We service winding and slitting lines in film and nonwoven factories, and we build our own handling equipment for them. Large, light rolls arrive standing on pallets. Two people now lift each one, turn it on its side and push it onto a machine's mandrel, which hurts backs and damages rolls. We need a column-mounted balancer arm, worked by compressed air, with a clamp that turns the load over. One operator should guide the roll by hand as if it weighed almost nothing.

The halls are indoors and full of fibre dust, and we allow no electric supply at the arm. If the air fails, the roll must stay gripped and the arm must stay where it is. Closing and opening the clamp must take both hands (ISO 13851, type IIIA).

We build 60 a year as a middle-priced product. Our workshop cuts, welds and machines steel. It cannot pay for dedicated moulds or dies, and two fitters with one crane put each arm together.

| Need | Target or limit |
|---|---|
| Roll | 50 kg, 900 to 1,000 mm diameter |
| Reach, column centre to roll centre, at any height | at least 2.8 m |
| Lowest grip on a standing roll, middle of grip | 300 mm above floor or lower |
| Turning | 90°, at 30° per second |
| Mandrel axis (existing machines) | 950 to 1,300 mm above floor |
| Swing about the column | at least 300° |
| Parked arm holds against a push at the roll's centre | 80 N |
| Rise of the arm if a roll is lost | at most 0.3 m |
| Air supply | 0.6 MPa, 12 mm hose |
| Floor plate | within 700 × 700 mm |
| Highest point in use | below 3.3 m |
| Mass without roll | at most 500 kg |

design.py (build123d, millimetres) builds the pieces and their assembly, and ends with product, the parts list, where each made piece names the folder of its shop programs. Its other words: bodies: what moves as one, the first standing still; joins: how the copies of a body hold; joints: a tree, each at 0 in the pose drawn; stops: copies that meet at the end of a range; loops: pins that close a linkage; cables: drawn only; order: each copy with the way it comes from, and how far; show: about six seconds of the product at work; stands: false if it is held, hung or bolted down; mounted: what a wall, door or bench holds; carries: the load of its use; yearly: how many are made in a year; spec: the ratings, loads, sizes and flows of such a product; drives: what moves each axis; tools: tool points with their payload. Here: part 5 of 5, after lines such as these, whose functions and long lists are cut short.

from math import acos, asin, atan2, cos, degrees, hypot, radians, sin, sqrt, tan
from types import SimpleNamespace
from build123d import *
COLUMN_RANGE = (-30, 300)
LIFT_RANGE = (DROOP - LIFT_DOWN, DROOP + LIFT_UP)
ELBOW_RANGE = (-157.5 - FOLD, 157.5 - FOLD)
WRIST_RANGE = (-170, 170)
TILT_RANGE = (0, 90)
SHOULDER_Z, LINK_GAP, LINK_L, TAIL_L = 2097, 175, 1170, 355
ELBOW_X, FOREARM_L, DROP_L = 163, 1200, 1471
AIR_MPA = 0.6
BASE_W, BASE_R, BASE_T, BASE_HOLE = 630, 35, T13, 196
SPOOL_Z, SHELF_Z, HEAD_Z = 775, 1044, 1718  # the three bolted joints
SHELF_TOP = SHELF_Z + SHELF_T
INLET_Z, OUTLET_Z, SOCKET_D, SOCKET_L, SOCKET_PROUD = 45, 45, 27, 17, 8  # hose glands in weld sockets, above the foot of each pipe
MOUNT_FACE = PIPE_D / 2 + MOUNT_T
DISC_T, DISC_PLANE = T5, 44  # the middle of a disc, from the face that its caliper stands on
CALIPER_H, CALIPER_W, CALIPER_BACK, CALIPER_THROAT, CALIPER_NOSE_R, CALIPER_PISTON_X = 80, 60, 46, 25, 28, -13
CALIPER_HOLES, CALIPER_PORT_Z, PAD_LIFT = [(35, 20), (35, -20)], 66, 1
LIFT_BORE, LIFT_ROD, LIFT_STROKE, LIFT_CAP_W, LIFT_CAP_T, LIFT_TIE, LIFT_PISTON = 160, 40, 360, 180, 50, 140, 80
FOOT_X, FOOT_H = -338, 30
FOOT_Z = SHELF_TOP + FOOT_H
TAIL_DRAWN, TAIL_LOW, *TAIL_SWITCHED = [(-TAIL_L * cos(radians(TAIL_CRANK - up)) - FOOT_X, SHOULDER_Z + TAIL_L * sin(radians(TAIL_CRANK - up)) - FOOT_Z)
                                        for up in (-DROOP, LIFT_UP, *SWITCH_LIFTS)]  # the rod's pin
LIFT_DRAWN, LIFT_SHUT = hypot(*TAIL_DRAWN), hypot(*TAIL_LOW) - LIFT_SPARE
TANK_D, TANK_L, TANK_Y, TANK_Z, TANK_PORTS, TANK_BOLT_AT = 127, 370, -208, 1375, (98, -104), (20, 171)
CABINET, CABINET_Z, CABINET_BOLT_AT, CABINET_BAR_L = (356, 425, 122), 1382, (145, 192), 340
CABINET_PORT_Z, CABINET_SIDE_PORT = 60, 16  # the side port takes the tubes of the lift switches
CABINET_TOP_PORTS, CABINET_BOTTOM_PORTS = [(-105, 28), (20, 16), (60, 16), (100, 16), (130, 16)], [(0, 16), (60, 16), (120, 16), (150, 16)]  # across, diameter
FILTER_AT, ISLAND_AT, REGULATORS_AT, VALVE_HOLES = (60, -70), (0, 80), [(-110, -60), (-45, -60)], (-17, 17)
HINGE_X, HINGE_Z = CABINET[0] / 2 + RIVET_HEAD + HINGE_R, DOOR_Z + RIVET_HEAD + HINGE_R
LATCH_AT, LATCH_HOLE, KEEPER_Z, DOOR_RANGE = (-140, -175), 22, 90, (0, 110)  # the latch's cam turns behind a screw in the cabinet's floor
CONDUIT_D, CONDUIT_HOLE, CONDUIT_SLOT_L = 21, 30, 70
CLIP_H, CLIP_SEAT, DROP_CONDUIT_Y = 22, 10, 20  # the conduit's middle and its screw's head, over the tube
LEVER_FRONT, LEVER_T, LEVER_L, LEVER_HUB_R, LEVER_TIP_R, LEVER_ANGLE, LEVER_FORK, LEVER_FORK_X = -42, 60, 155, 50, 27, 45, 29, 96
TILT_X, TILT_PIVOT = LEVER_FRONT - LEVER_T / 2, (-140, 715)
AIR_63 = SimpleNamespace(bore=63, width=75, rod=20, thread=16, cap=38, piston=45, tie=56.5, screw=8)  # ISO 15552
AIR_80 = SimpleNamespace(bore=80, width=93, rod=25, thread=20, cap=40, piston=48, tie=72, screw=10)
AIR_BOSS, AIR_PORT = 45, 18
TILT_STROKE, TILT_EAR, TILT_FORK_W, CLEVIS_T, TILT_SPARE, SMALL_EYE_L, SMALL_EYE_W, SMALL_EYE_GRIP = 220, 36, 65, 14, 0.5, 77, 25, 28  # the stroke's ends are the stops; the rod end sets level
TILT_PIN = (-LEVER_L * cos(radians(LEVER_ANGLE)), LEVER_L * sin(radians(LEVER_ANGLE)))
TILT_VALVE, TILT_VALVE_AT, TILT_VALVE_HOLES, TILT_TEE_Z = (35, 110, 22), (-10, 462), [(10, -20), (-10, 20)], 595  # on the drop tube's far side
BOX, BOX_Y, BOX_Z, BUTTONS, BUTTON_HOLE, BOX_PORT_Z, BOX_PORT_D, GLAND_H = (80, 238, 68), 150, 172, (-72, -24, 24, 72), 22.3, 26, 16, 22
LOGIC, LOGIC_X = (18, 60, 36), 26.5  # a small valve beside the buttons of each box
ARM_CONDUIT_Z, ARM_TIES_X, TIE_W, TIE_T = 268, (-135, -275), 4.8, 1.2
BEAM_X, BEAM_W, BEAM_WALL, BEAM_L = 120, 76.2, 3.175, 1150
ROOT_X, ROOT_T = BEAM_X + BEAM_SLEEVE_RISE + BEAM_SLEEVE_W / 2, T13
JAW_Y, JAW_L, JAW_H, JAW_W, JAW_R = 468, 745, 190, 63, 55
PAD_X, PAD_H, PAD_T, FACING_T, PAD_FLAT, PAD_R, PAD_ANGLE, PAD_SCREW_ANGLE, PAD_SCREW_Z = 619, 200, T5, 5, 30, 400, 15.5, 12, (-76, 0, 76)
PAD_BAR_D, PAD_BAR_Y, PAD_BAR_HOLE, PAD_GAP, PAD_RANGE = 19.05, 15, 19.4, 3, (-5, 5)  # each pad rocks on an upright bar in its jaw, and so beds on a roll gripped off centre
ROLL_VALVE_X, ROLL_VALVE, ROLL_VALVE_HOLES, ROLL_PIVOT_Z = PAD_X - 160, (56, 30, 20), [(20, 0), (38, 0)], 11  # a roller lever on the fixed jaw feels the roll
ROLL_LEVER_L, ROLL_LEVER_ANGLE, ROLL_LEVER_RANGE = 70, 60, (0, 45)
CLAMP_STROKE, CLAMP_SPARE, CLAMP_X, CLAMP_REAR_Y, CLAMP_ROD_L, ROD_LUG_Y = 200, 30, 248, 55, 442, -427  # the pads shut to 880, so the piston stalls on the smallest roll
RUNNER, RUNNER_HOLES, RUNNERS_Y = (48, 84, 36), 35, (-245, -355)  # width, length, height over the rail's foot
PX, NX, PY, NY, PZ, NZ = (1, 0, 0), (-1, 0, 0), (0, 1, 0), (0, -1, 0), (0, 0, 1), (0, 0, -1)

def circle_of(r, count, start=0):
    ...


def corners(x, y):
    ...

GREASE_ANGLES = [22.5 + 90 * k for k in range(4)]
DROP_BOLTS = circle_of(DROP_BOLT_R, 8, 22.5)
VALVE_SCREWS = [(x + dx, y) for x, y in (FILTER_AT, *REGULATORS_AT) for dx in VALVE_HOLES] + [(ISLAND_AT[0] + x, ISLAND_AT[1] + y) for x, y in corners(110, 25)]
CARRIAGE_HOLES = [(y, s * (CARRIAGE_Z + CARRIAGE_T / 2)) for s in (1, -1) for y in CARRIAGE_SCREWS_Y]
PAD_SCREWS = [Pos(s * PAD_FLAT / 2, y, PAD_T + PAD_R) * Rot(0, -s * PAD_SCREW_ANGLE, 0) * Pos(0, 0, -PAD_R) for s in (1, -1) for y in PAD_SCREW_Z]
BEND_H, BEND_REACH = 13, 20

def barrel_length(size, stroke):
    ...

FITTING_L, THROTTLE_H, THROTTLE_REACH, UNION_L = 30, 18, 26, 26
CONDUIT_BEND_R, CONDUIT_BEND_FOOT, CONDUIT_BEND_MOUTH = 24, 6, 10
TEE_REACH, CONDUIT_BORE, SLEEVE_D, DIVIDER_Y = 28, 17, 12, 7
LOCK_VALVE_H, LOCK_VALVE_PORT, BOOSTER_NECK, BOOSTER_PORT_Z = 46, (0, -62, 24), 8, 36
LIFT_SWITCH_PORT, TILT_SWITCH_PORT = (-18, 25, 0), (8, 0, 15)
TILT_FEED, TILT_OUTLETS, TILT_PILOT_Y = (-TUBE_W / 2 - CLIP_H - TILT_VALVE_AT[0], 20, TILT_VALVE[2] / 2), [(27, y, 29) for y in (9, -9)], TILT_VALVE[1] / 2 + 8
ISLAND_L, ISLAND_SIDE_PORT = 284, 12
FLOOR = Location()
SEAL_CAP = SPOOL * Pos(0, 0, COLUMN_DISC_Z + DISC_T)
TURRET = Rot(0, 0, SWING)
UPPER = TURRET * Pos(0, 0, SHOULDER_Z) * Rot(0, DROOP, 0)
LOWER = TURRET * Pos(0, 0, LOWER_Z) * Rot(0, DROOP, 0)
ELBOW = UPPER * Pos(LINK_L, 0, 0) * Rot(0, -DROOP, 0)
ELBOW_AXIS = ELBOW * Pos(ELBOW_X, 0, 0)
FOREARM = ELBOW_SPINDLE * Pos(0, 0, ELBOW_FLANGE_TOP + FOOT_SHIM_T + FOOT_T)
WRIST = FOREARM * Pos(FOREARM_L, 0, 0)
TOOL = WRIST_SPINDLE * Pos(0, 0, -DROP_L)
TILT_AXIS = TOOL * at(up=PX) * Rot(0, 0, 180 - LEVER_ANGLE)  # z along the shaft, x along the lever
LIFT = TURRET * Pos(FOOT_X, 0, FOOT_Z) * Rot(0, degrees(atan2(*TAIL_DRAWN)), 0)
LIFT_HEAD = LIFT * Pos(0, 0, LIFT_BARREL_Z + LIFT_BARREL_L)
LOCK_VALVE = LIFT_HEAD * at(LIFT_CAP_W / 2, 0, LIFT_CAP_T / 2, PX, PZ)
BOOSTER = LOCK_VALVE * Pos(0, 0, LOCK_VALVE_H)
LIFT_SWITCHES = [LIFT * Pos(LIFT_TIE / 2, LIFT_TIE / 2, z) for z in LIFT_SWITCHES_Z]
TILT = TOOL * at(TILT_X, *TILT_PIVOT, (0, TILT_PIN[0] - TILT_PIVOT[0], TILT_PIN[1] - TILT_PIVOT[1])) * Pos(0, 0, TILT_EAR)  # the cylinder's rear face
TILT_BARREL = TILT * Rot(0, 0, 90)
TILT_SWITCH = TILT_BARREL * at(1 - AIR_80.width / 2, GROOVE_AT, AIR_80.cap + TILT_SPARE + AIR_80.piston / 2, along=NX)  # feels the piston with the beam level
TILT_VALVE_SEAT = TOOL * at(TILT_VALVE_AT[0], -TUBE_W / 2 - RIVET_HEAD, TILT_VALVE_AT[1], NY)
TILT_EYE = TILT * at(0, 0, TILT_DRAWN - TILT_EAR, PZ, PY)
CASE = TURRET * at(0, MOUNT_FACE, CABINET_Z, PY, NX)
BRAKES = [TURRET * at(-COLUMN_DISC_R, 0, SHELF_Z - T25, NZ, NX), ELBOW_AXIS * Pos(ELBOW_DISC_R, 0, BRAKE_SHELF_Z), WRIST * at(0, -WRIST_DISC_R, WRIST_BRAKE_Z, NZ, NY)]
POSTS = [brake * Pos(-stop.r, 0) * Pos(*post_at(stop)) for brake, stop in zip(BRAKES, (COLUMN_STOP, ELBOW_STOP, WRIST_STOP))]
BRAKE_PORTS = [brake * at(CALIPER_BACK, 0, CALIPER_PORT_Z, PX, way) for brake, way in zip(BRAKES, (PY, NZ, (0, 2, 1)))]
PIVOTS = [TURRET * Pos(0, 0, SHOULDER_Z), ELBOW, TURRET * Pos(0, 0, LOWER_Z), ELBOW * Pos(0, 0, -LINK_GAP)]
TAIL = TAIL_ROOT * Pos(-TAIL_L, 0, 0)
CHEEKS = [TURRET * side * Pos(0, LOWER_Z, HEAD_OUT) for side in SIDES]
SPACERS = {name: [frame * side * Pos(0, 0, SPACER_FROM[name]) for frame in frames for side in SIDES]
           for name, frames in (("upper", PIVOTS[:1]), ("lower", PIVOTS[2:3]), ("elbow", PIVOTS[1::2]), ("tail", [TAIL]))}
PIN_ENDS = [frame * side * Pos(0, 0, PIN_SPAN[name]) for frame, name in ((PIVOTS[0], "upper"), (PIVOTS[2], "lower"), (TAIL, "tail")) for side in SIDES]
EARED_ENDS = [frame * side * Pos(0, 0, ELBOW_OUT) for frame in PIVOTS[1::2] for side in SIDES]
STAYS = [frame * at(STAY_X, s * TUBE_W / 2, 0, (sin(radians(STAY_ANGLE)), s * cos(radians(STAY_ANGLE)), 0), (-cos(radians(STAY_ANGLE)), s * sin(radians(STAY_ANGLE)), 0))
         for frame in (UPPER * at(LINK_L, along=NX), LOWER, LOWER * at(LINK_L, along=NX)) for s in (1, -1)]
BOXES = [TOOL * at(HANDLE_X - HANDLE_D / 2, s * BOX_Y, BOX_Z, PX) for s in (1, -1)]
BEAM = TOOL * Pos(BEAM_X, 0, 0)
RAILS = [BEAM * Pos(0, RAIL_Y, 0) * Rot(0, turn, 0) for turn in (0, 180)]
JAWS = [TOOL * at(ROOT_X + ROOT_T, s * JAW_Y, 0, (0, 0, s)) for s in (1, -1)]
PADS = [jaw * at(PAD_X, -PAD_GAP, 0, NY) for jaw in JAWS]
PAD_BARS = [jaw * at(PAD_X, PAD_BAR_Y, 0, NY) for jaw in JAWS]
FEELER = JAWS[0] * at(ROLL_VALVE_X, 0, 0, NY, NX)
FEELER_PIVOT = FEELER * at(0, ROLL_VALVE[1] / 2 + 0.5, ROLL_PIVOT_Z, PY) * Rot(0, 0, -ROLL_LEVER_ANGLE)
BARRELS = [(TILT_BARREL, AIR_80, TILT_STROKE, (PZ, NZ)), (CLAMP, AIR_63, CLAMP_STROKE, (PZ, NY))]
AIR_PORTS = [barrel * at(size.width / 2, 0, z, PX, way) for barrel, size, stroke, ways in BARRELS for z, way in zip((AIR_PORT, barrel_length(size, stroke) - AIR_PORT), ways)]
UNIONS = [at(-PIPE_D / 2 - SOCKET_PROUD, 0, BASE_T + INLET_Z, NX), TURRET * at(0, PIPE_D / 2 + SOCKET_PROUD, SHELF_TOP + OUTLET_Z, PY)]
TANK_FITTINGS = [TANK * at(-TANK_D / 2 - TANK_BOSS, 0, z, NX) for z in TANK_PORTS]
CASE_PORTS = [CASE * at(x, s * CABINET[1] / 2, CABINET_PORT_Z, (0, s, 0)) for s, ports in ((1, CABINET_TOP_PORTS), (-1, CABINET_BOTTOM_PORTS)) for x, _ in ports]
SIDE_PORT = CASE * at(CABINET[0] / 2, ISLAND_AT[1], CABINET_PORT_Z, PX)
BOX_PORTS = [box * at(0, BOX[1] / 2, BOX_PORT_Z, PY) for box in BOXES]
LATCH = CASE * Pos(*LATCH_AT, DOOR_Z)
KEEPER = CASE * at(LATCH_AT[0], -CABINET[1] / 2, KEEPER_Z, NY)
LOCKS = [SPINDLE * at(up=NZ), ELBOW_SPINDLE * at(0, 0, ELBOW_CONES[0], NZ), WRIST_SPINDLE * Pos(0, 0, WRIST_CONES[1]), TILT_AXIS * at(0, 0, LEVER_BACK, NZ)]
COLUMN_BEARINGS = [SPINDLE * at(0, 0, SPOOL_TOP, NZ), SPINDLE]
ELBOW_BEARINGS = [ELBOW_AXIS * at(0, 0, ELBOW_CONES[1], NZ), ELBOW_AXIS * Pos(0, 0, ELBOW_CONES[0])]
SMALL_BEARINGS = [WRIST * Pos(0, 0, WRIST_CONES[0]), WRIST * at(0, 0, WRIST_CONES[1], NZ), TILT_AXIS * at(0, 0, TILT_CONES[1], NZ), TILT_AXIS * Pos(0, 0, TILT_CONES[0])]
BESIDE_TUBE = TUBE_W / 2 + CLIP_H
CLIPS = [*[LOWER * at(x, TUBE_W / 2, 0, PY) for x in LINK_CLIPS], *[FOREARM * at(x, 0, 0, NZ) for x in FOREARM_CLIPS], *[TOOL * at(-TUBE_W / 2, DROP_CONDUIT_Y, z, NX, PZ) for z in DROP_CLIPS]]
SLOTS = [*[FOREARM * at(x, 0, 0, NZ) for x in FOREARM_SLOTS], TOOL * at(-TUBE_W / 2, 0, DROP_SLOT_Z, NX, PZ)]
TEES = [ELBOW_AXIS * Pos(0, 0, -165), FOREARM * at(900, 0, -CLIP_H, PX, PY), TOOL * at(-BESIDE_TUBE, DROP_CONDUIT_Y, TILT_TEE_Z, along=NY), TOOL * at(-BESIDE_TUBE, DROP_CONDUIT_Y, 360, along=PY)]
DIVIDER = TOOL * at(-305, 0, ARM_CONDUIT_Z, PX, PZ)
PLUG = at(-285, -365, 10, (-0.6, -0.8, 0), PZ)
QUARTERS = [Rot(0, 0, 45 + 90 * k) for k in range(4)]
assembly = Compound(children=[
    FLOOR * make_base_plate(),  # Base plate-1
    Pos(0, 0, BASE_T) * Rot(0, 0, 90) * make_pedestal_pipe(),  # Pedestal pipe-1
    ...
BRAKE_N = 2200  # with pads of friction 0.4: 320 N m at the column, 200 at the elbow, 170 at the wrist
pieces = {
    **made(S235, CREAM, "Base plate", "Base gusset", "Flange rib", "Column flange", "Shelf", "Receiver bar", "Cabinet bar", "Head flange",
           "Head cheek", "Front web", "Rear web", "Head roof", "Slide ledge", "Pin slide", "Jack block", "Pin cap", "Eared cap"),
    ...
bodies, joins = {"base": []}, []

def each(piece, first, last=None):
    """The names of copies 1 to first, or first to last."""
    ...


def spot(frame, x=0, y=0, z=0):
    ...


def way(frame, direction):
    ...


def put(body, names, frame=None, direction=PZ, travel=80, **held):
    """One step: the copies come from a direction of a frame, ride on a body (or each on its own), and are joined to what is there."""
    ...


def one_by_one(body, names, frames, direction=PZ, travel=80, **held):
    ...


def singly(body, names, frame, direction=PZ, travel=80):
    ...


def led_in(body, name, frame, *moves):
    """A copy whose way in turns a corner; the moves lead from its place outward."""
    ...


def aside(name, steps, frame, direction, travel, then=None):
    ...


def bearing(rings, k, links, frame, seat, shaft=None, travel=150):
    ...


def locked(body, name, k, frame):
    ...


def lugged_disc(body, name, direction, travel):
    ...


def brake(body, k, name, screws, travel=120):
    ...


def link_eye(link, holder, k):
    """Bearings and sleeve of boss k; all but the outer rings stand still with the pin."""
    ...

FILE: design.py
def spacers(body, name, places):
    """They slide over the ends of their pin from outside, and centre it in the fork."""
    return one_by_one(body, each(name, len(places)), places)


def jaw(body, k, root):
    frame, face, skin = JAWS[k - 1], f"Jaw face-{k}", f"Jaw skin-{k}"
    return [put(body, face, frame, PX, weld=[root]), put(body, skin, frame, PY, weld=[root, face]),
            put(body, f"Jaw edge-{2 * k - 1}", frame, PZ, weld=[face, skin]), put(body, f"Jaw edge-{2 * k}", frame, NZ, weld=[face, skin])]


def pad(body, k):
    frame = PADS[k - 1]
    return [put(body, f"Pad bar-{k}", JAWS[k - 1], PZ, 200), put(body, each("Pad spacer", 3 * k - 2, 3 * k), frame),
            put(body, f"Pad-{k}", frame), put(body, each("Pad screw", 3 * k - 2, 3 * k), frame), put(body, f"Pad facing-{k}", frame, glue=[f"Pad-{k}"]),
            put(body, each("Facing screw", 6 * k - 5, 6 * k - 3), frame * PAD_SCREWS[0]), put(body, each("Facing screw", 6 * k - 2, 6 * k), frame * PAD_SCREWS[3])]


def button_box(k, heads, logic):
    frame, box, nuts = BOXES[k - 1], f"Button box-{k}", ((7 + 2 * k, PY), (8 + 2 * k, NY))
    steps = [put("drop tube", box), put("drop tube", each("Box strap", 2 * k - 1, 2 * k), frame, NZ, weld=[box]), put("drop tube", heads, frame, NZ), put("drop tube", each("Button valve", 4 * k - 3, 4 * k), frame),
             put("drop tube", logic, frame), put("drop tube", each("Valve screw", len(VALVE_SCREWS) + 2 * k - 1, len(VALVE_SCREWS) + 2 * k), frame, NZ),
             put("drop tube", f"Box gland-{k}", frame, PY, snap=[box]), *[put("drop tube", f"Lid nut-{n}", frame, side, crimp=[box]) for n, side in nuts],
             put("drop tube", f"Button lid-{k}", frame), *[put("drop tube", f"Lid screw-{n}", frame, side) for n, side in nuts]]
    return [*aside(f"button box {k}", steps, TOOL, NX, 120), put("drop tube", each("Tube saddle", 2 * k - 1, 2 * k), TOOL, PX), put("drop tube", each("Saddle screw", 4 * k - 3, 4 * k), TOOL, PX)]


joins.append(["Door latch-1", "Cabinet cover-1", "snap"])
CUPS = {name: (f"{name} cup", f"{name} cone") for name in ("Column", "Elbow", "Small")}
order = [
    put("base", "Base plate-1"),
    put("base", "Pedestal pipe-1", FLOOR, weld=["Base plate-1"]),
    put("base", each("Base gusset", 4), FLOOR, PZ, 800, weld=["Base plate-1", "Pedestal pipe-1"]),
    put("base", "Column flange-1", FLOOR, weld=["Pedestal pipe-1"]),
    *one_by_one("base", each("Flange rib", 4), QUARTERS, PX, 400, weld=["Pedestal pipe-1", "Column flange-1"]),
    put("base", "Weld socket-1", UNIONS[0], weld=["Pedestal pipe-1"]),
    put("base", each("Levelling nut", 8), FLOOR), put("base", each("Levelling screw", 8), FLOOR), put("base", "Air union-1", UNIONS[0]),

    *aside("column swivel", [
        put("base", "Column flange-2"), put("base", "Lower seat-1", FLOOR, weld=["Column flange-2"]), put("base", "Column housing-1", FLOOR, weld=["Column flange-2"]),
        put("base", "Upper seat-1", FLOOR, weld=["Column housing-1"]),
        bearing(CUPS["Column"], 1, ("base", "turret"), COLUMN_BEARINGS[0], "Upper seat-1", "Column spindle-1"),
        *lugged_disc("base", "Column", PZ, 80), put("base", "Seal cap-1", FLOOR), put("base", "Column seal-1", FLOOR, press=["Seal cap-1"]), put("base", each("Seal cap screw", 8), FLOOR),
        *one_by_one("base", each("Grease screw", 4), [SEAL_CAP * Rot(0, 0, a) for a in GREASE_ANGLES], PX, 120),
        put("turret", "Column spindle-1", FLOOR, PZ, 300),
        bearing(CUPS["Column"], 2, ("base", "turret"), COLUMN_BEARINGS[1], "Lower seat-1", "Column spindle-1"), *locked("turret", "Column", 1, LOCKS[0]),
        put("turret", "Spindle flange-1", FLOOR), put("turret", each("Spindle washer", 8), FLOOR), put("turret", each("Spindle bolt", 8), FLOOR)], FLOOR, PZ, 80),
    *singly("base", each("Flange bolt", 8), FLOOR), *singly("base", each("Flange nut", 8), FLOOR, NZ, 40),

    *aside("upper column", [
        put("turret", "Shelf-1"), put("turret", "Column pipe-1", FLOOR, weld=["Shelf-1"]), put("turret", "Column flange-3", FLOOR, weld=["Column pipe-1"]),
        *one_by_one("turret", each("Flange rib", 5, 8), [TURRET * q for q in QUARTERS], PX, 200, weld=["Column pipe-1", "Shelf-1"]),
        *one_by_one("turret", each("Flange rib", 9, 12), [TURRET * q for q in QUARTERS], PX, 200, weld=["Column pipe-1", "Column flange-3"]),
        put("turret", "Foot lug-1", TURRET, NX, 300, weld=["Shelf-1", "Column pipe-1"]),
        put("turret", each("Receiver bar", 2), TURRET, NY, weld=["Column pipe-1"]), put("turret", each("Cabinet bar", 2), TURRET, PY, weld=["Column pipe-1"]),
        put("turret", "Brake block-1", BRAKES[0], weld=["Shelf-1"]), put("turret", "Column post-1", POSTS[0], weld=["Brake block-1"]),
        put("turret", "Weld socket-2", UNIONS[1], weld=["Column pipe-1"]), put("turret", "Pivot bush-1", TURRET, NY, 150, press=["Foot lug-1"]), put("turret", "Air union-2", UNIONS[1]),
        put("turret", "Stop bumper-1", POSTS[0], press=["Column post-1"])], FLOOR, PZ, 120),
    *singly("turret", each("Flange bolt", 9, 16), FLOOR, PZ, 55), *singly("turret", each("Flange nut", 9, 16), FLOOR, NZ, 20),
    *brake("turret", 1, "column brake", each("Brake block screw", 2), 250),

    *aside("head", [
        put("turret", "Head flange-1"), put("turret", each("Head cheek", 2), FLOOR, weld=["Head flange-1"]),
        put("turret", "Front web-1", TURRET, PX, weld=["Head flange-1", *each("Head cheek", 2)]), put("turret", "Rear web-1", TURRET, NX, weld=["Head flange-1", *each("Head cheek", 2)]),
        put("turret", "Head roof-1", FLOOR, weld=each("Head cheek", 2)),
        put("turret", "Slide ledge-1", CHEEKS[0], weld=["Head cheek-1"]), put("turret", "Slide ledge-2", CHEEKS[1], weld=["Head cheek-2"]),
        put("turret", each("Lift buffer", 3), FLOOR)], FLOOR, PZ, 80),
    put("turret", each("Flange bolt", 17, 24), FLOOR), *singly("turret", each("Flange nut", 17, 24), FLOOR, NZ, 40), put("turret", each("Head jack nut", 4), FLOOR), put("turret", each("Head jack screw", 4), FLOOR),

    *aside("lower link", [
        put("lower link", "Link tube-2"), put("lower link", "Link boss-3", LOWER, NX, weld=["Link tube-2"]), put("lower link", "Link boss-4", LOWER, PX, weld=["Link tube-2"]),
        *one_by_one("lower link", each("Link stay", 3, 4), STAYS[2:4], weld=["Link tube-2", "Link boss-3"]), *one_by_one("lower link", each("Link stay", 5, 6), STAYS[4:], weld=["Link tube-2", "Link boss-4"]),
        *link_eye("lower link", "turret", 3), *link_eye("lower link", "elbow", 4)], TURRET, PX, 200),
    *[step for k, cheek in enumerate(CHEEKS, 1) for step in (put("turret", f"Pin slide-{k}", cheek), put("turret", each("Jack block", 2 * k - 1, 2 * k), cheek), *[put("turret", each(name, 4 * k - 3, 4 * k), cheek) for name in ("Block washer", "Block screw")],
                                                             put("turret", f"Slide screw-{2 * k - 1}", cheek, PX), put("turret", f"Slide screw-{2 * k}", cheek, NX))],
    put("turret", "Lower pin-1", TURRET, NY, 280), *spacers("turret", "Slide spacer", SPACERS["lower"]),
    *aside("upper link", [
        put("upper link", "Link tube-1"), put("upper link", "Link boss-1", UPPER, NX, weld=["Link tube-1"]), put("upper link", "Link boss-2", UPPER, PX, weld=["Link tube-1"]),
        *[step for k, side in ((1, NY), (2, PY)) for step in (put("upper link", f"Fish plate-{k}", UPPER, side, weld=["Link tube-1"]), put("upper link", f"Tail plate-{k}", UPPER, side, weld=[f"Fish plate-{k}", "Link boss-1"]))],
        *one_by_one("upper link", each("Link stay", 2), STAYS[:2], weld=["Link tube-1", "Link boss-2"]),
        *link_eye("upper link", "turret", 1), *link_eye("upper link", "elbow", 2)], UPPER, PX, 550),
    put("turret", "Upper pin-1", TURRET, NY, 250), *spacers("turret", "Long spacer", SPACERS["upper"]),
    *one_by_one("turret", each("Pin cap", 4), PIN_ENDS), *one_by_one("turret", each("Pin screw", 4), PIN_ENDS),

    *aside("receiver", [put("turret", "Receiver-1"), put("turret", each("Receiver fitting", 2), TURRET, NX), put("turret", "Safety valve-1", FLOOR), put("turret", "Drain cock-1", FLOOR, NZ)], TURRET, NY, 150),
    *[led_in("turret", f"Receiver bolt-{k}", TURRET, (0, -13, 0), (3 * x, 0, 0), (0, -250, 0)) for k, (x, _) in enumerate(corners(*TANK_BOLT_AT), 1)],
    put("turret", "Cabinet-1", CASE), put("turret", each("Cabinet screw", 4), CASE, NZ, 60), put("turret", each("Cabinet nut", 4), CASE, PZ, 150),
    *aside("valves", [put("turret", "Valve panel-1"), put("turret", ["Filter regulator-1", "Valve island-1", *each("Balance regulator", 2)], CASE), put("turret", each("Valve screw", len(VALVE_SCREWS)), CASE, NZ)], CASE, PZ, 150),
    put("turret", each("Cabinet nut", 5, 8), CASE, PZ, 150),
    put("turret", ["Conduit elbow-1", *each("Hose bushing", 4)], CASE, PY, 30, snap=["Cabinet-1"]), put("turret", each("Hose bushing", 5, 8), CASE, NY, 30, snap=["Cabinet-1"]),
    put("turret", "Hose bushing-9", CASE, PX, 30, snap=["Cabinet-1"]),
    put("turret", each("Lid nut", 4), CASE, PX, 30, crimp=["Cabinet-1"]), put("turret", "Clip nut-7", KEEPER, PZ, 30, crimp=["Cabinet-1"]),
    *aside("door", [
        put("door", "Cabinet cover-1"), put("door", each("Lid nut", 5, 8), CASE, crimp=["Cabinet cover-1"]),
        *[put(("turret", "door"), [f"Cabinet hinge-{k}", f"Door hinge-{k}"], CASE) for k in (1, 2)], put("door", each("Lid screw", 5, 8), CASE),
        put(("door", "door latch"), ["Door latch-1", "Latch cam-1"], CASE, NZ)], CASE, PZ, 80),
    put("turret", each("Lid screw", 4), CASE, PX, 30), put("turret", "Keeper screw-1", KEEPER, PZ, 30),

    *aside("lift cylinder", [
        put(("lift barrel",) * 7 + ("lift rod",), ["Lift barrel-1", "Lift foot cap-1", "Lift head cap-1", *each("Lift tie rod", 4), "Lift rod-1"]),
        put("lift rod", "Lift rod nut-1", LIFT_HEAD), put("lift rod", "Lift rod end-1", LIFT_HEAD),
        put("lift barrel", "Lock valve-1", LOCK_VALVE), put("lift barrel", "Booster-1", BOOSTER), put("lift barrel", "Silencer-1", TURRET, PX),
        put("lift barrel", each("Lift switch", 3), LIFT, PY, clamp=["Lift tie rod-1"])], TURRET, NX, 350),
    put("lift barrel", "Foot bolt-1", TURRET, NY, 150), put("lift barrel", "Pivot nut-3", TURRET, PY),
    put("upper link", "Tail pin-1", TURRET, NY, 150), *spacers("upper link", "Tail spacer", SPACERS["tail"]),
    *one_by_one("upper link", each("Pin cap", 5, 6), PIN_ENDS[4:]), *one_by_one("upper link", each("Tail screw", 2), PIN_ENDS[4:]),

    *aside("elbow", [
        put("elbow", "Elbow housing-1"), put("elbow", "Elbow deck-1", FLOOR, NZ, weld=["Elbow housing-1"]), put("elbow", "Elbow deck-2", FLOOR, weld=["Elbow housing-1"]),
        put("elbow", "Elbow web-1", ELBOW, PX, weld=each("Elbow deck", 2)),
        put("elbow", "Elbow cheek-1", ELBOW, NY, weld=["Elbow web-1", *each("Elbow deck", 2)]), put("elbow", "Elbow cheek-2", ELBOW, PY, weld=["Elbow web-1", *each("Elbow deck", 2)]),
        put("elbow", "Elbow belly-1", ELBOW, NZ, 150, weld=each("Elbow cheek", 2)),
        put("elbow", "Brake shelf-1", ELBOW, PX, weld=["Elbow web-1"]), put("elbow", "Shelf gusset-1", ELBOW, PX, 120, weld=["Elbow web-1", "Brake shelf-1"]),
        put("elbow", "Stop post-1", POSTS[1], weld=["Brake shelf-1"]), put("elbow", "Stop bumper-2", POSTS[1], press=["Stop post-1"]),
        bearing(CUPS["Elbow"], 1, ("elbow", "forearm"), ELBOW_BEARINGS[0], "Elbow housing-1", "Elbow spindle-1"), put("elbow", "Elbow seal-1", FLOOR, press=["Elbow housing-1"]),
        *aside("elbow spindle", [put("forearm", "Elbow spindle-1"), *lugged_disc("forearm", "Elbow", NZ, 200), put("forearm", each("Disc dowel", 4), FLOOR, NZ, 200, press=["Elbow spindle-1"]),
                                 put("forearm", each("Disc screw", 8), FLOOR, NZ, 200),
                                 {**put(("elbow", "elbow brake"), ["Caliper-2", "Brake piston-2"], BRAKES[1], NY, 150), "turn": {"at": spot(ELBOW_AXIS), "axis": NZ, "angle": 90}}],
               FLOOR, PZ, 200),  # the caliper goes over the disc clear of its tab, and is lowered with it
        bearing(CUPS["Elbow"], 2, ("elbow", "forearm"), ELBOW_BEARINGS[1], "Elbow housing-1", "Elbow spindle-1", 180), *locked("forearm", "Elbow", 1, LOCKS[1]),
        put("elbow", "Elbow cap-1", FLOOR, NZ, 150), put("elbow", each("Elbow cap screw", 4), FLOOR, NZ),
        put("elbow", each("Caliper screw", 2), BRAKES[1], NZ, 60), put("elbow", "Caliper fitting-2", BRAKES[1], PX, 40)], ELBOW, PX, 150),
    put("elbow", each("Elbow pin", 2), ELBOW, NY, 200), *spacers("elbow", "Short spacer", SPACERS["elbow"]),
    *one_by_one("elbow", each("Eared cap", 4), EARED_ENDS), *[put("elbow", [f"Pin screw-{4 + k}", *each("Eared cap screw", 2 * k - 1, 2 * k)], end) for k, end in enumerate(EARED_ENDS, 1)],

    put("forearm", each("Foot shim", 2), FLOOR),
    *aside("forearm", [
        put("forearm", "Forearm tube-1"), put("forearm", "Forearm heel-1", FOREARM, NX, weld=["Forearm tube-1"]), put("forearm", "Forearm end-1", FOREARM, PX, weld=["Forearm tube-1"]),
        put("forearm", "Forearm foot-1", FLOOR, NZ, weld=["Forearm tube-1", "Forearm heel-1"]), put("forearm", "Wrist pad-1", FLOOR, NZ, weld=["Forearm tube-1"]),
        put("forearm", each("Root gusset", 2), FLOOR, PZ, 150, weld=["Forearm tube-1", "Forearm foot-1"]), put("forearm", each("Nose gusset", 2), FLOOR, PZ, 150, weld=["Forearm tube-1", "Wrist pad-1"]),
        put("forearm", "Heel gusset-1", FOREARM, NX, weld=["Forearm heel-1", "Forearm foot-1"]),
        put("forearm", each("Round grommet", 2) + each("Slot grommet", 2), FLOOR, NZ, 40, snap=["Forearm tube-1"]), put("forearm", each("Blind grommet", 2), FLOOR, PZ, 40, snap=["Forearm tube-1"])], FLOOR, PZ, 150),
    put("forearm", each("Forearm bolt", 8), FLOOR, PZ, 160), put("forearm", each("Forearm jack nut", 4), FLOOR, PZ, 160), put("forearm", each("Forearm jack screw", 4), FLOOR, PZ, 160),
    *aside("wrist", [
        put("forearm", "Wrist housing-1"), put("forearm", "Wrist bracket-1", BRAKES[2], PX, weld=["Wrist housing-1"]),
        put("forearm", "Stop post-2", POSTS[2], weld=["Wrist bracket-1"]), put("forearm", "Wrist bumper-1", POSTS[2], press=["Stop post-2"]),
        bearing(CUPS["Small"], 1, ("forearm", "drop tube"), SMALL_BEARINGS[0], "Wrist housing-1", "Wrist spindle-1"), put("forearm", "Small seal-1", FLOOR, NZ, press=["Wrist housing-1"]),
        put("drop tube", "Wrist spindle-1", FLOOR, NZ, 180),
        bearing(CUPS["Small"], 2, ("forearm", "drop tube"), SMALL_BEARINGS[1], "Wrist housing-1", "Wrist spindle-1"), *locked("drop tube", "Small", 1, LOCKS[2])], FLOOR, NZ, 60),
    put("forearm", each("Wrist bolt", 4), FLOOR, PZ, 160), *lugged_disc("drop tube", "Wrist", NZ, 80),

    *aside("drop tube", [
        put("drop tube", "Drop tube-1"), put("drop tube", "Drop flange-1", FLOOR, weld=["Drop tube-1"]), put("drop tube", "Tilt housing-1", FLOOR, NZ, weld=["Drop tube-1"]),
        put("drop tube", "Tilt bracket-1", TOOL, NY, 120, weld=["Drop tube-1"]), put("drop tube", "Tilt lug-1", FLOOR, NZ, weld=["Tilt bracket-1"]),
        put("drop tube", "Tilt gusset-1", TOOL, NY, 200, weld=["Drop tube-1", "Tilt bracket-1"]), put("drop tube", "Pivot bush-2", TOOL, NX, press=["Tilt lug-1"]),
        bearing(CUPS["Small"], 3, ("drop tube", "clamp"), SMALL_BEARINGS[2], "Tilt housing-1", "Tilt shaft-1"), put("drop tube", "Small seal-2", TOOL, PX, press=["Tilt housing-1"]),
        put("clamp", "Tilt shaft-1", TOOL, PX, 200),
        bearing(CUPS["Small"], 4, ("drop tube", "clamp"), SMALL_BEARINGS[3], "Tilt housing-1", "Tilt shaft-1"), put("drop tube", "Small seal-3", TOOL, NX, 120, press=["Tilt housing-1"]),
        put("clamp", "Lever spacer-1", TOOL, NX, 120), put("clamp", "Lever key-1", TILT_AXIS, PX), put("clamp", "Tilt lever-1", TOOL, NX, 120), *locked("clamp", "Small", 2, LOCKS[3])], FLOOR, NZ, 60),
    *[led_in("drop tube", f"Drop bolt-{k}", TOOL, (0, 0, -40), (2 * x, 2 * y, 0)) for k, (x, y) in enumerate(DROP_BOLTS, 1)],
    *brake("forearm", 3, "wrist brake", each("Caliper screw", 3, 4)),
    put("drop tube", each("Valve nut", 2), TOOL, NY, 30, crimp=["Drop tube-1"]), put("drop tube", "Tilt valve-1", TOOL, NY), put("drop tube", each("Tilt valve screw", 2), TOOL, NY),
    *aside("tilt cylinder", [
        put(("tilt barrel", "tilt rod"), ["Tilt cylinder-1", "Tilt rod-1"]), put("tilt barrel", "Tilt clevis-1", TILT, NZ), put("tilt barrel", each("Clevis screw", 4), TILT, NZ),
        put("tilt rod", "Tilt rod nut-1", TILT), put("tilt rod", "Tilt rod end-1", TILT), put("tilt barrel", each("Flow control", 2), TILT_BARREL, PX),
        put("tilt barrel", "Tilt switch-1", TILT_SWITCH, PX, clamp=["Tilt cylinder-1"])], TOOL, (0, -0.96, -0.28), 200),
    put(("tilt barrel", "clamp"), ["Clevis bolt-1", "Lever bolt-1"], TOOL, PX, 150), put(("tilt barrel", "clamp"), each("Pivot nut", 2), TOOL, NX),

    *aside("handle arm", [put("drop tube", "Handle arm-1"), put("drop tube", "Rear clamp plate-1", TOOL, PX, weld=["Handle arm-1"]), put("drop tube", "Upright clamp-1", TOOL, NX, weld=["Handle arm-1"])], TOOL, NX, 120),
    put("drop tube", "Front clamp plate-1", TOOL, PX), put("drop tube", each("Tube clamp screw", 6), TOOL, PX, 120), put("drop tube", each("Tube clamp nut", 6), TOOL, NX),
    *aside("handle", [
        put("drop tube", "Handle upright-1"), put("drop tube", "Upright end-1", FLOOR, weld=["Handle upright-1"]), put("drop tube", "Upright end-2", FLOOR, NZ, weld=["Handle upright-1"]),
        put("drop tube", "Handle bow-1", TOOL, PY, weld=["Handle upright-1"]), put("drop tube", "Handle bow-2", TOOL, NY, weld=["Handle upright-1"])], TOOL, NX, 80),
    put("drop tube", "Upright clamp-2", TOOL, NX), put("drop tube", each("Upright screw", 4), TOOL, PX), put("drop tube", each("Upright nut", 4), TOOL, NX),
    *button_box(1, ["Stop button-1", "Reset button-1", "Release button-1", "Clamp button-1"], "Run valve-1"),
    *button_box(2, ["Brake button-1", *each("Black button", 2), "Clamp button-2"], "Two-hand block-1"),

    put("clamp", "Hub plate-1", TOOL, PX), put("clamp", each("Hub bolt", 4), TOOL, PX),
    *aside("beam", [
        put("clamp", "Beam-1"), put("clamp", each("Beam boss", 6), FLOOR, weld=["Beam-1"]), put("clamp", each("Beam boss", 7, 12), TOOL, PX, weld=["Beam-1"]),
        *one_by_one("clamp", each("Rail bar", 2), RAILS, weld=["Beam-1"]),
        *[step for k, rail in enumerate(RAILS, 1) for step in (put("clamp", f"Rail-{k}", rail), put("clamp", each("Rail screw", 7 * k - 6, 7 * k), rail))],
        *one_by_one("clamp", each("Rail stop", 2), RAILS), put("carriage", each("Runner", 4), TOOL, NY, 420),
        put("carriage", "Carriage plate-1", FLOOR), put("carriage", each("Runner screw", 8), FLOOR), put("carriage", "Carriage plate-2", FLOOR, NZ), put("carriage", each("Runner screw", 9, 16), FLOOR, NZ),
        *aside("cylinder mount", [put("clamp", "Cylinder foot-1"), put("clamp", "Cylinder bracket-1", TOOL, PX, weld=["Cylinder foot-1"])], TOOL, PX, 80),
        put("clamp", each("Beam screw", 13, 14), TOOL, PX), put("clamp", "Beam plug-1", TOOL, NY, 40, press=["Beam-1"])], TOOL, PX, 60, (0, -BEAM_L, 0)),
    put("clamp", "Beam plate-1", FLOOR), put("clamp", each("Beam screw", 6), FLOOR), put("clamp", "Beam plate-2", FLOOR, NZ), put("clamp", each("Beam screw", 7, 12), FLOOR, NZ),
    *aside("moving jaw", [put("carriage", "Carriage front-1"), *jaw("carriage", 2, "Carriage front-1"), put("carriage", "Rod lug-1", TOOL, PX, weld=["Carriage front-1"]), *pad("far pad", 2)], TOOL, PX, 200),
    *[led_in("carriage", f"Carriage screw-{k}", TOOL, (30, 0, 0), (0, 0, 2 * z)) for k, (_, z) in enumerate(CARRIAGE_HOLES, 1)],
    *aside("clamp cylinder", [put(("clamp", "carriage"), ["Clamp cylinder-1", "Clamp rod-1"]), put("carriage", "Rod nut-1", TOOL, NY), put("clamp", each("Flow control", 3, 4), FLOOR)], TOOL, PY, 200),
    put("clamp", each("Cylinder screw", 4), TOOL, NY, 40), led_in("carriage", "Rod nut-2", TOOL, (0, -17, 0), (0, 0, 150)),
    *aside("fixed jaw", [put("clamp", "Beam sleeve-1"), put("clamp", "Sleeve doubler-1", TOOL, NX, weld=["Beam sleeve-1"]), put("clamp", "Jaw root-1", TOOL, PX, weld=["Beam sleeve-1"]),
                         *jaw("clamp", 1, "Jaw root-1"), *pad("near pad", 1),
                         put(("clamp", "roll lever"), ["Roll valve-1", "Roll lever-1"], FEELER), put("clamp", each("Roll valve screw", 2), FEELER)], TOOL, PY, 200),
    put("clamp", each("Sleeve bolt", 4), TOOL, NX, 40), put("clamp", each("Sleeve nut", 2), FLOOR), put("clamp", each("Sleeve screw", 2), FLOOR),
    *aside("end cap", [put("clamp", "End ring-1"), put("clamp", "Beam end-1", TOOL, PY, weld=["End ring-1"])], TOOL, PY, 60),
    put("clamp", "End screw-1", FLOOR),
    put("drop tube", "Slot grommet-3", SLOTS[2], snap=["Drop tube-1"]),
    *[put(body, each(name, k - 1, k), CLIPS[k - 1], **held) for body, tube, k in (("lower link", "Link tube-2", 2), ("forearm", "Forearm tube-1", 4), ("drop tube", "Drop tube-1", 6))
      for name, held in (("Clip nut", {"crimp": [tube]}), ("Conduit clip", {}), ("Clip screw", {}))],
    put("elbow", "Conduit tee-1", FLOOR, NZ), put("forearm", "Conduit tee-2", FLOOR, NZ), put("drop tube", each("Conduit tee", 3, 4), TOOL, NX), put("drop tube", "Conduit divider-1", FLOOR),
    {**put("drop tube", each("Cable tie", 2), tie=["Handle arm-1"]), "in_place": "tied"},
    put("base", "Supply plug-1", FLOOR),
]


# ================================================================ hoses
def on(body, frame, *points):
    return [(body, Vector(spot(frame, *p))) for p in points]


def hose(d, *runs, finish="black rubber"):
    """A hose through corner points; each corner is rounded as widely as its legs allow, up to the limit for its diameter."""
    points = [p for run in runs for p in run]
    legs = [b[1] - a[1] for a, b in zip(points, points[1:])]
    need = [0, *[tan(radians(a.get_angle(b)) / 2) for a, b in zip(legs, legs[1:])], 0]
    through = [(*points[0], legs[0])]
    for k, (body, corner) in enumerate(points[1:-1], 1):
        before, after = legs[k - 1], legs[k]
        radius = min(0.98 * before.length / (need[k - 1] + need[k]), 0.98 * after.length / (need[k] + need[k + 1]), HOSE_BEND[d])
        through += [(body, corner - before.normalized() * radius * need[k], before), (body, corner + after.normalized() * radius * need[k], after)]
    through.append((*points[-1], legs[-1]))
    return {"d": d, "finish": finish, "through": [[body, [round(v, 2) for v in p], [round(v, 4) for v in leg.normalized()]] for body, p, leg in through]}


def unbroken(*lengths):
    """One hose, which runs straight through a gland or bushing from each length to the next."""
    return {**lengths[0], "through": [point for length in lengths for point in length["through"]]}


HOSE_BEND = {3: 15, 6: 60, 8: 120, 12: 400, CONDUIT_D: 110}
PORT_V, TOP_PORT_Y, OUTLET = MOUNT_FACE + CABINET_PORT_Z, ISLAND_AT[1] + 51, SHELF_TOP + OUTLET_Z
BRAKE_PORT = [(BEND_REACH + 32, 0, BEND_H), (BEND_REACH, 0, BEND_H)]
THROTTLE_PORT = [(THROTTLE_REACH + 40, 0, THROTTLE_H), (THROTTLE_REACH, 0, THROTTLE_H)]
CONDUIT_START = [(CONDUIT_BEND_R + CONDUIT_BEND_MOUTH + run, 0, CONDUIT_BEND_FOOT + CONDUIT_BEND_R) for run in (0, 66)]
TILT_TEE_RISE = TILT_TEE_Z - TILT_VALVE_AT[1] - TILT_FEED[1]
WRIST_BRAKE_HOSE = hose(8, on("forearm", TEES[1], (TEE_REACH, 0, 0), (TEE_REACH + 50, 0, 0)), on("forearm", WRIST, (-130, 108, -98), (-62, 150, -165), (-60, 175, -265), (-105, 55, -315), (-115, -70, -275)),
                        on("forearm", BRAKE_PORTS[2], *BRAKE_PORT))

# There is no electric supply and no board: the control is pneumatic, from one rail of 0.6 MPa and about 60 normal litres a cycle.
# Supply: one unbroken 12 mm hose runs through both glands and the hollow spindle, and a new one is drawn in behind the old; then shut-off,
#   filter regulator and check valve, receiver, and from there the island, the booster, the tilt valve and the handle.
# Near box: stop, reset, release, clamp. Far box: brakes, tilt back, tilt over, clamp. Only stop and brakes latch.
# Run: reset sets the self-holding run valve, which feeds the other buttons, the pilots and, through a 0.8 mm orifice, the brakes; no cylinder draws on it. Stop, or less
#   than 0.45 MPa, drops it. The brakes then go on by their springs, and the lock valve and the four check valves shut. Letting the stop go, or the air's return, moves nothing.
# Lift: the selector sends the empty (0.31 MPa) or the loaded (0.39 MPa) regulator's pressure to the booster, which feeds the rod side through the lock valve.
#   Without its pilot that is shut both ways, and the booster can neither fill nor empty the cylinder. The pilot drops on stop, in lowering, on a lost roll, and when
#   the booster's own pilot is under 0.25 MPa (a burst tube). The booster's exhaust holds a fall, and the cap side's limiter a rise, to 0.6 m/s.
# Grip: both clamp buttons together throw the jaw toggle, and the jaws shut. The load memory is set only while they are held, the clamp line stands at full pressure
#   and the roll valve, which that line feeds, is pressed; empty jaws give no lift.
# Lower: with the memory set, holding release shuts the lock valve and opens a 2 mm bleed on its cylinder side, and the roll sinks at 0.09 m/s. The bleed shuts at
#   0.01 MPa over the empty regulator's pressure, when all but 60 N of the roll's weight is borne; after a second there the set-down sensor clears the memory.
#   Release never opens the jaws: that takes a fresh press of both clamp buttons, with the memory clear.
# Interlock: the set-down sensor has no air on the lift's bottom stop, nor with the beam off level unless the lift is high; there steel would land before the roll.
#   Two lift switches set "high" 1020 over the floor and clear it at 900, where the open jaw, turned over, still clears a pallet.
# Lost roll: without the roll valve's signal the lock valve shuts and the bleed opens, so only the shut-in air lifts the arm; the memory clears when the bleed has shut.
# Tilt: the buttons, fed only while the lift is high, pilot the tilt valve, which has the main supply. Let go, it vents both lines and the check valves hold the clamp.
# Tubes in the conduit's 17 mm bore, to the tilt valve's tee: an 8 mm supply, three of 4 (clamp shut, clamp open, brakes) and six of 3 (run, grip, release, roll, level,
#   high), 57% full. On to the clamp's tee the supply is 6 mm and the two tilt pilots take the place of level, 51%; on to the boxes 37%. Each box's 13 mm gland
#   takes a 12 mm sleeve: supply, run, release and clamp on the near side (41%); run, brakes, clamp, grip, high and the tilt pilots on the far side (46%).
cables = [
    unbroken(hose(12, on("base", PLUG, (0, 0, 0), (0, 0, -30)), on("base", FLOOR, (-240, -305, 45), (-130, -235, 170), (60, -165, 130), (150, -250, 45), (150, -370, 10), (-60, -490, 7), (-390, -430, 7), (-565, -300, 7),
                                                                   (-470, -70, 7), (-370, 95, 15), (-235, 130, 35), (-200, 0, BASE_T + INLET_Z)), on("base", UNIONS[0], (0, 0, UNION_L)), finish="#e8e4d4 plastic"),
             hose(12, on("base", UNIONS[0], (0, 0, -14)), on("base", FLOOR, (0, 0, BASE_T + INLET_Z)), on("turret", TURRET, (0, 0, OUTLET)), on("turret", UNIONS[1], (0, 0, -14))),
             hose(12, on("turret", UNIONS[1], (0, 0, UNION_L)), on("turret", TURRET, (0, PORT_V, OUTLET)), on("turret", CASE, (0, FILTER_AT[1] - 48, CABINET_PORT_Z)))),
    hose(6, on("turret", CASE, (FILTER_AT[0], FILTER_AT[1] - 80, CABINET_PORT_Z), (FILTER_AT[0], -CABINET[1] / 2 - 40, CABINET_PORT_Z))),  # the filter's drain
    unbroken(hose(12, on("turret", CASE, (120, FILTER_AT[1] - 48, CABINET_PORT_Z), (120, 6 - CABINET[1] / 2, CABINET_PORT_Z))),
             hose(12, on("turret", CASE, (120, -6 - CABINET[1] / 2, CABINET_PORT_Z)), on("turret", TURRET, (-120, PORT_V, 1110), (-175, 80, 1110), (-170, 0, 1160), (-150, -130, 1190), (-160, TANK_Y, 1205)),
                  on("turret", TURRET, (-160, TANK_Y, TANK_Z + TANK_PORTS[1])), on("turret", TANK_FITTINGS[1], (0, 0, FITTING_L)))),
    hose(12, on("turret", TANK_FITTINGS[0], (0, 0, FITTING_L)), on("turret", TURRET, (-185, TANK_Y, TANK_Z + TANK_PORTS[0]), (-190, -175, 1620), (-190, -40, 1745), (-160, 170, 1745), (-20, PORT_V, 1720)),
         on("turret", CASE, (20, TOP_PORT_Y, CABINET_PORT_Z))),
    hose(12, on("turret", CASE, (100, TOP_PORT_Y, CABINET_PORT_Z)), on("turret", TURRET, (-100, PORT_V, 1672), (-190, 195, 1672)), on("lift barrel", BOOSTER, (10, -105, BOOSTER_PORT_Z), (10, -46, BOOSTER_PORT_Z))),

    unbroken(hose(SLEEVE_D, on("turret", CASE, (130, TOP_PORT_Y, CABINET_PORT_Z)), on("turret", CASE_PORTS[4], (0, 0, -6))),
             hose(SLEEVE_D, on("turret", CASE_PORTS[4], (0, 0, 6), (0, 0, 50)), on("lift barrel", LOCK_VALVE, (0, -165, LOCK_VALVE_PORT[2]), LOCK_VALVE_PORT))),
    *[hose(6, on("turret", SIDE_PORT, (x, y, (ISLAND_L - CABINET[0]) / 2 + ISLAND_SIDE_PORT), (x, y, reach)), on("lift barrel", switch * Pos(*LIFT_SWITCH_PORT), (0, 70, 0), (0, 0, 0)))
      for switch, (x, y), reach in zip(LIFT_SWITCHES, circle_of(3.47, 3), (45, 65, 45))],
    hose(6, on("turret", CASE, (60, TOP_PORT_Y, CABINET_PORT_Z)), on("turret", TURRET, (-60, PORT_V, 1640), (-110, 235, 1630), (-185, 200, 1615)), on("lift barrel", BOOSTER, (-30, -90, BOOSTER_PORT_Z), (-30, -46, BOOSTER_PORT_Z))),
    *[hose(6, on("turret", CASE, (x + dx, y + 37, CABINET_PORT_Z), (x + dx, ISLAND_AT[1] - 47, CABINET_PORT_Z)), finish="blue plastic") for x, y in REGULATORS_AT for dx in (-12, 12)],
    hose(6, on("turret", CASE, (134, ISLAND_AT[1] - 47, CABINET_PORT_Z), (134, 10, CABINET_PORT_Z), (150, -30, CABINET_PORT_Z)), on("turret", TURRET, (-150, PORT_V, 1090), (-255, 175, 975)),
         on("turret", BRAKE_PORTS[0], (BEND_REACH + 90, 0, BEND_H), BRAKE_PORT[1])),
    hose(CONDUIT_D, on("turret", CASE, (CABINET_TOP_PORTS[0][0], TOP_PORT_Y, CABINET_PORT_Z)), on("turret", CASE_PORTS[0], (0, 0, -6))),
    hose(CONDUIT_D, on("turret", CASE_PORTS[0], *CONDUIT_START), on("turret", TURRET, (-15, 165, 1880), (20, 150, 2030), (125, 125, 1975)),
         on("lower link", LOWER, (250, BESIDE_TUBE, 0), (980, BESIDE_TUBE, 0)), on("elbow", ELBOW, (-30, 35, -290), (100, 15, -325), (ELBOW_X, 0, -255)),
         on("forearm", FOREARM, (0, 0, 88), (140, 0, 88), (232, 0, -CLIP_H), (FOREARM_L - 165, 0, -CLIP_H), (FOREARM_L - 108, 0, 88), (FOREARM_L, 0, 88)),
         on("drop tube", TOOL, (0, 0, 1208), (-BESIDE_TUBE, 0, 1126), *[(-BESIDE_TUBE - out, DROP_CONDUIT_Y + out / 4, z) for out, z in ((0, 1030), (0, 850), (33, 762), (0, 640), (0, ARM_CONDUIT_Z))],
            (ARM_TIES_X[0] + TIE_W, 0, ARM_CONDUIT_Z), (-320, 0, ARM_CONDUIT_Z))),
    hose(12, on("elbow", TEES[0], (TEE_REACH, 0, 0)), on("elbow", ELBOW, (220, 0, -165), (320, 0, -240), (425, 0, -180), (422, 0, -50)), on("elbow", BRAKE_PORTS[1], *BRAKE_PORT)),
    WRIST_BRAKE_HOSE, {**WRIST_BRAKE_HOSE, "d": 16, "through": WRIST_BRAKE_HOSE["through"][:6]},  # a guard sleeve covers it as far as the disc
    hose(8, on("drop tube", TEES[2], (TEE_REACH, 0, -4)), on("drop tube", TILT_VALVE_SEAT * Pos(*TILT_FEED), (0, TILT_TEE_RISE - 4, 0), (0, 0, 0))),
    hose(3, on("drop tube", TEES[2], (TEE_REACH, 6, 1)), on("drop tube", TILT_VALVE_SEAT * Pos(0, 0, TILT_FEED[2]), (TILT_FEED[0] + 6, TILT_TEE_RISE + 21, 0), (0, TILT_PILOT_Y + 35, 0), (0, TILT_PILOT_Y, 0))),
    hose(3, on("drop tube", TEES[2], (TEE_REACH, -6, 1)), on("drop tube", TILT_VALVE_SEAT * Pos(0, 0, TILT_FEED[2]), (TILT_FEED[0] - 6, TILT_TEE_RISE + 21, 0), (TILT_FEED[0] - 15, -TILT_PILOT_Y - 25, 0),
                                                             (0, -TILT_PILOT_Y - 25, 0), (0, -TILT_PILOT_Y, 0))),
    hose(6, on("drop tube", TEES[2], (TEE_REACH, 0, 4), (TEE_REACH + 30, 0, 4)), on("drop tube", TOOL, (-115, -45, 615), (-125, -55, 530)), on("tilt barrel", TILT_SWITCH * Pos(*TILT_SWITCH_PORT), (0, 0, 70), (0, 0, 0))),
    hose(8, on("drop tube", TILT_VALVE_SEAT * Pos(*TILT_OUTLETS[0]), (0, 0, 0), (0, 0, 40)), on("tilt barrel", TOOL, (-5, -178, 465), (-30, -208, 550)), on("tilt barrel", AIR_PORTS[0], *THROTTLE_PORT)),
    hose(8, on("drop tube", TILT_VALVE_SEAT * Pos(*TILT_OUTLETS[1]), (0, 0, 0), (0, 0, 40)), on("tilt barrel", TOOL, (-15, -198, 442)), on("tilt barrel", AIR_PORTS[1], (THROTTLE_REACH + 60, 0, THROTTLE_H), THROTTLE_PORT[1])),
    hose(6, on("drop tube", TEES[3], (TEE_REACH, 0, 3.5), (TEE_REACH + 30, 0, 3.5)), on("drop tube", TOOL, (-30, 85, 265), (-75, 115, 130)), on("clamp", TOOL, (40, 112, 92), (150, 62, 80), (205, -29, 85)), on("clamp", AIR_PORTS[2], *THROTTLE_PORT)),
    hose(6, on("drop tube", TEES[3], (TEE_REACH, 0, -3.5), (TEE_REACH + 23, 0, -3.5)), on("drop tube", TOOL, (-26, 78, 262), (-70, 109, 128)), on("clamp", TOOL, (40, 105, 86), (130, 30, 76), (182, -100, 72)), on("clamp", AIR_PORTS[3], *THROTTLE_PORT)),
    hose(6, on("drop tube", TEES[3], (TEE_REACH, 6, 0), (TEE_REACH + 26, 6, 0)), on("drop tube", TOOL, (-36, 80, 262), (-80, 112, 126)),
         on("clamp", TOOL, (40, 119, 84), (66, 140, -44), (120, 200, -44), (120, 385, -44), (200, 400, -60), (240, JAW_Y - 10, 0)), on("clamp", FEELER, (ROLL_VALVE[0] - 10, 0, 10))),
    *[unbroken(hose(SLEEVE_D, on("drop tube", DIVIDER, (TEE_REACH, -s * DIVIDER_Y, 0), (TEE_REACH + 32, -s * DIVIDER_Y, 0)), on("drop tube", gland, (0, 0, GLAND_H + 56), (0, 0, GLAND_H))),
               hose(SLEEVE_D, on("drop tube", gland, (0, 0, 0), (0, 0, BUTTONS[-1] + 16 - BOX[1] / 2)))) for gland, s in zip(BOX_PORTS, (1, -1))],
    *[hose(3, on(body, barrel, *[(size.width / 2 + h, y, z) for y, z in ((9, AIR_PORT), (26, AIR_PORT), (26, barrel_length(size, stroke) - AIR_PORT), (9, barrel_length(size, stroke) - AIR_PORT))]))
      for (barrel, size, stroke, _), body in zip(BARRELS, ("tilt barrel", "clamp")) for h in (12, 21)],  # each check valve is piloted from the other line
    *[hose(3, on("drop tube", box, (x, a + 16, BOX_PORT_Z), (x, b - 16, BOX_PORT_Z)), finish="blue plastic") for box in BOXES for a, b in zip(BUTTONS, BUTTONS[1:]) for x in (-6, 6)],  # supply and signal
    *[hose(3, on("drop tube", box, (LOGIC_X, s * LOGIC[1] / 2, BOX_PORT_Z), (LOGIC_X, s * BUTTONS[-1], BOX_PORT_Z), (16, s * BUTTONS[-1], BOX_PORT_Z)), finish="blue plastic") for box in BOXES for s in (1, -1)],
]


# ================================================================ product
def joint(name, kind, parent, child, frame, axis, span=None, **more):
    return {"name": name, "type": kind, "on": parent, "moves": child, "at": spot(frame), "axis": way(frame, axis), **({"range": list(span)} if span else {}), **more}


def arm(pin, foot):
    """The lever arm of a cylinder between two points, about the origin, in metres."""
    return abs(pin[0] * foot[1] - pin[1] * foot[0]) / hypot(pin[0] - foot[0], pin[1] - foot[1]) / 1000


def pull(bore, rod):
    """A cylinder's force on its rod side at the supply pressure."""
    return AIR_MPA * 0.7854 * (bore ** 2 - rod ** 2)


LIFT_ARM = arm(*[(FOOT_X + x, FOOT_Z - SHOULDER_Z + z) for x, z in (TAIL_LOW, (0, 0))])
CLEAR_OF_COLUMN = {"elbow": -90}
product = {
    "name": "Column-mounted pneumatic balancer arm with turning side clamp",
    "yearly": 60,
    "pieces": pieces,
    "bodies": bodies,
    "joins": joins,
    "joints": [
        joint("column", "hinge", "base", "turret", TURRET * Pos(0, 0, SHELF_Z - 170), PZ, COLUMN_RANGE),
        joint("lift", "hinge", "turret", "upper link", PIVOTS[0], NY, LIFT_RANGE, after=CLEAR_OF_COLUMN),
        joint("lower shoulder", "hinge", "turret", "lower link", PIVOTS[2], NY),
        joint("level", "hinge", "upper link", "elbow", ELBOW, NY),
        joint("cylinder foot", "hinge", "turret", "lift barrel", LIFT, NY),
        joint("lift stroke", "slide", "lift barrel", "lift rod", LIFT_HEAD, PZ, (LIFT_SHUT - LIFT_DRAWN, LIFT_SHUT + LIFT_STROKE - LIFT_DRAWN)),
        joint("elbow", "hinge", "elbow", "forearm", ELBOW_AXIS, PZ, ELBOW_RANGE),
        joint("wrist", "hinge", "forearm", "drop tube", WRIST * Pos(0, 0, -90), PZ, WRIST_RANGE, after=CLEAR_OF_COLUMN),
        joint("tilt", "hinge", "drop tube", "clamp", TOOL, PX, TILT_RANGE, after={**CLEAR_OF_COLUMN, "lift": 10}),
        joint("tilt pivot", "hinge", "drop tube", "tilt barrel", TOOL * Pos(TILT_X, *TILT_PIVOT), PX),
        joint("tilt stroke", "slide", "tilt barrel", "tilt rod", TILT * Pos(0, 0, 300), PZ, (-TILT_SPARE, TILT_STROKE - TILT_SPARE)),
        joint("jaw", "slide", "clamp", "carriage", BEAM * Pos(0, sum(RUNNERS_Y) / 2, 0), NY, (-CLAMP_SPARE, CLAMP_STROKE - CLAMP_SPARE)),
        *[joint(name, "hinge", parent, name, bar, PY, PAD_RANGE, holds_by="load") for name, parent, bar in zip(("near pad", "far pad"), ("clamp", "carriage"), PAD_BARS)],
        joint("roll lever", "hinge", "clamp", "roll lever", FEELER_PIVOT, PZ, ROLL_LEVER_RANGE, holds_by="load"),
        joint("door", "hinge", "turret", "door", CASE * Pos(HINGE_X, 0, HINGE_Z), PY, DOOR_RANGE, after={**CLEAR_OF_COLUMN, "door latch": 90}, holds_by=["Latch cam-1", "Keeper screw-1"]),
        joint("door latch", "hinge", "door", "door latch", LATCH, PZ, (0, 90), holds_by=["Door latch-1", "Latch cam-1"]),
        *[joint(name, "slide", parent, name, brake * Pos(CALIPER_PISTON_X, 0, DISC_PLANE + 15), NZ, (0, PAD_LIFT))
          for name, parent, brake in zip(("column brake", "elbow brake", "wrist brake"), ("turret", "elbow", "forearm"), BRAKES)],
    ],
    "loops": [
        {"between": ["lower link", "elbow"], "at": spot(PIVOTS[3]), "axis": way(TURRET, NY)},
        {"between": ["lift rod", "upper link"], "at": spot(TAIL), "axis": way(TURRET, NY)},
        {"between": ["tilt rod", "clamp"], "at": spot(TILT_EYE), "axis": way(TOOL, PX)},
    ],
    "stops": [
        *[{"joint": name, "at": end, "between": [f"{name.title()} disc-1", bumper]}
          for name, span, bumper in (("column", COLUMN_RANGE, "Stop bumper-1"), ("elbow", ELBOW_RANGE, "Stop bumper-2"), ("wrist", WRIST_RANGE, "Wrist bumper-1")) for end in span],
        {"joint": "lift", "at": LIFT_RANGE[0], "between": ["Link tube-2", "Lift buffer-1"]},
        {"joint": "lift", "at": LIFT_RANGE[1], "between": ["Tail plate-2", "Lift buffer-2"]},
    ],
    "drives": [
        {"joint": "lift", "by": ["Lift barrel-1", "Lift rod-1"], "rated": round(pull(LIFT_BORE, LIFT_ROD) * LIFT_ARM), "peak": round(pull(LIFT_BORE, LIFT_ROD) * TAIL_L / 1000), "speed": 25},
        {"joint": "tilt", "by": ["Tilt cylinder-1", "Tilt rod-1"], "rated": round(pull(AIR_80.bore, AIR_80.rod) * arm(TILT_PIN, TILT_PIVOT)), "peak": round(pull(AIR_80.bore, AIR_80.rod) * LEVER_L / 1000), "speed": 30},
        {"joint": "jaw", "by": ["Clamp cylinder-1", "Clamp rod-1"], "rated": round(pull(AIR_63.bore, AIR_63.rod)), "peak": round(pull(AIR_63.bore, AIR_63.rod)), "speed": 50},
        *[{"joint": name, "by": [f"Caliper-{k}", f"Brake piston-{k}"], "rated": BRAKE_N, "peak": BRAKE_N, "speed": 20} for k, name in enumerate(("column brake", "elbow brake", "wrist brake"), 1)],
    ],
    "tools": [{"on": "Beam-1", "at": spot(TOOL, ROOT_X + ROOT_T + PAD_X), "payload_kg": 50}],  # rolls of 900 to 1000 mm
    "cables": cables,
    "order": order,
    "show": [
        {"move": {"elbow": -80, "jaw": CLAMP_STROKE - CLAMP_SPARE}, "seconds": 1.4},
        {"move": {"wrist": -110, "lift": -6}, "seconds": 1},
        {"move": {"jaw": 0}, "seconds": 0.6},
        {"move": {"lift": 36}, "seconds": 1.1},
        {"move": {"column": 70, "tilt": 90}, "seconds": 1.6},
        {"move": {"column brake": PAD_LIFT, "elbow brake": PAD_LIFT, "wrist brake": PAD_LIFT}, "seconds": 0.3},
    ],
    "carries": [{"on": each("Pad", 2), "newtons": 490}],
    "stands": False,
    "mounted": ["Base plate-1"],  # by eight M16 anchors, which belong to the floor
    "spec": {
        "grams": 390000,
        "loads": [{"in": "Receiver-1", "bar": 10 * AIR_MPA}],
        "flows": [{"of": "air", "bar": 10 * AIR_MPA, "in": spot(TANK_FITTINGS[1], z=FITTING_L - 2), "out": spot(TANK_FITTINGS[0], z=FITTING_L - 2), "bore": 8}],
    },
}
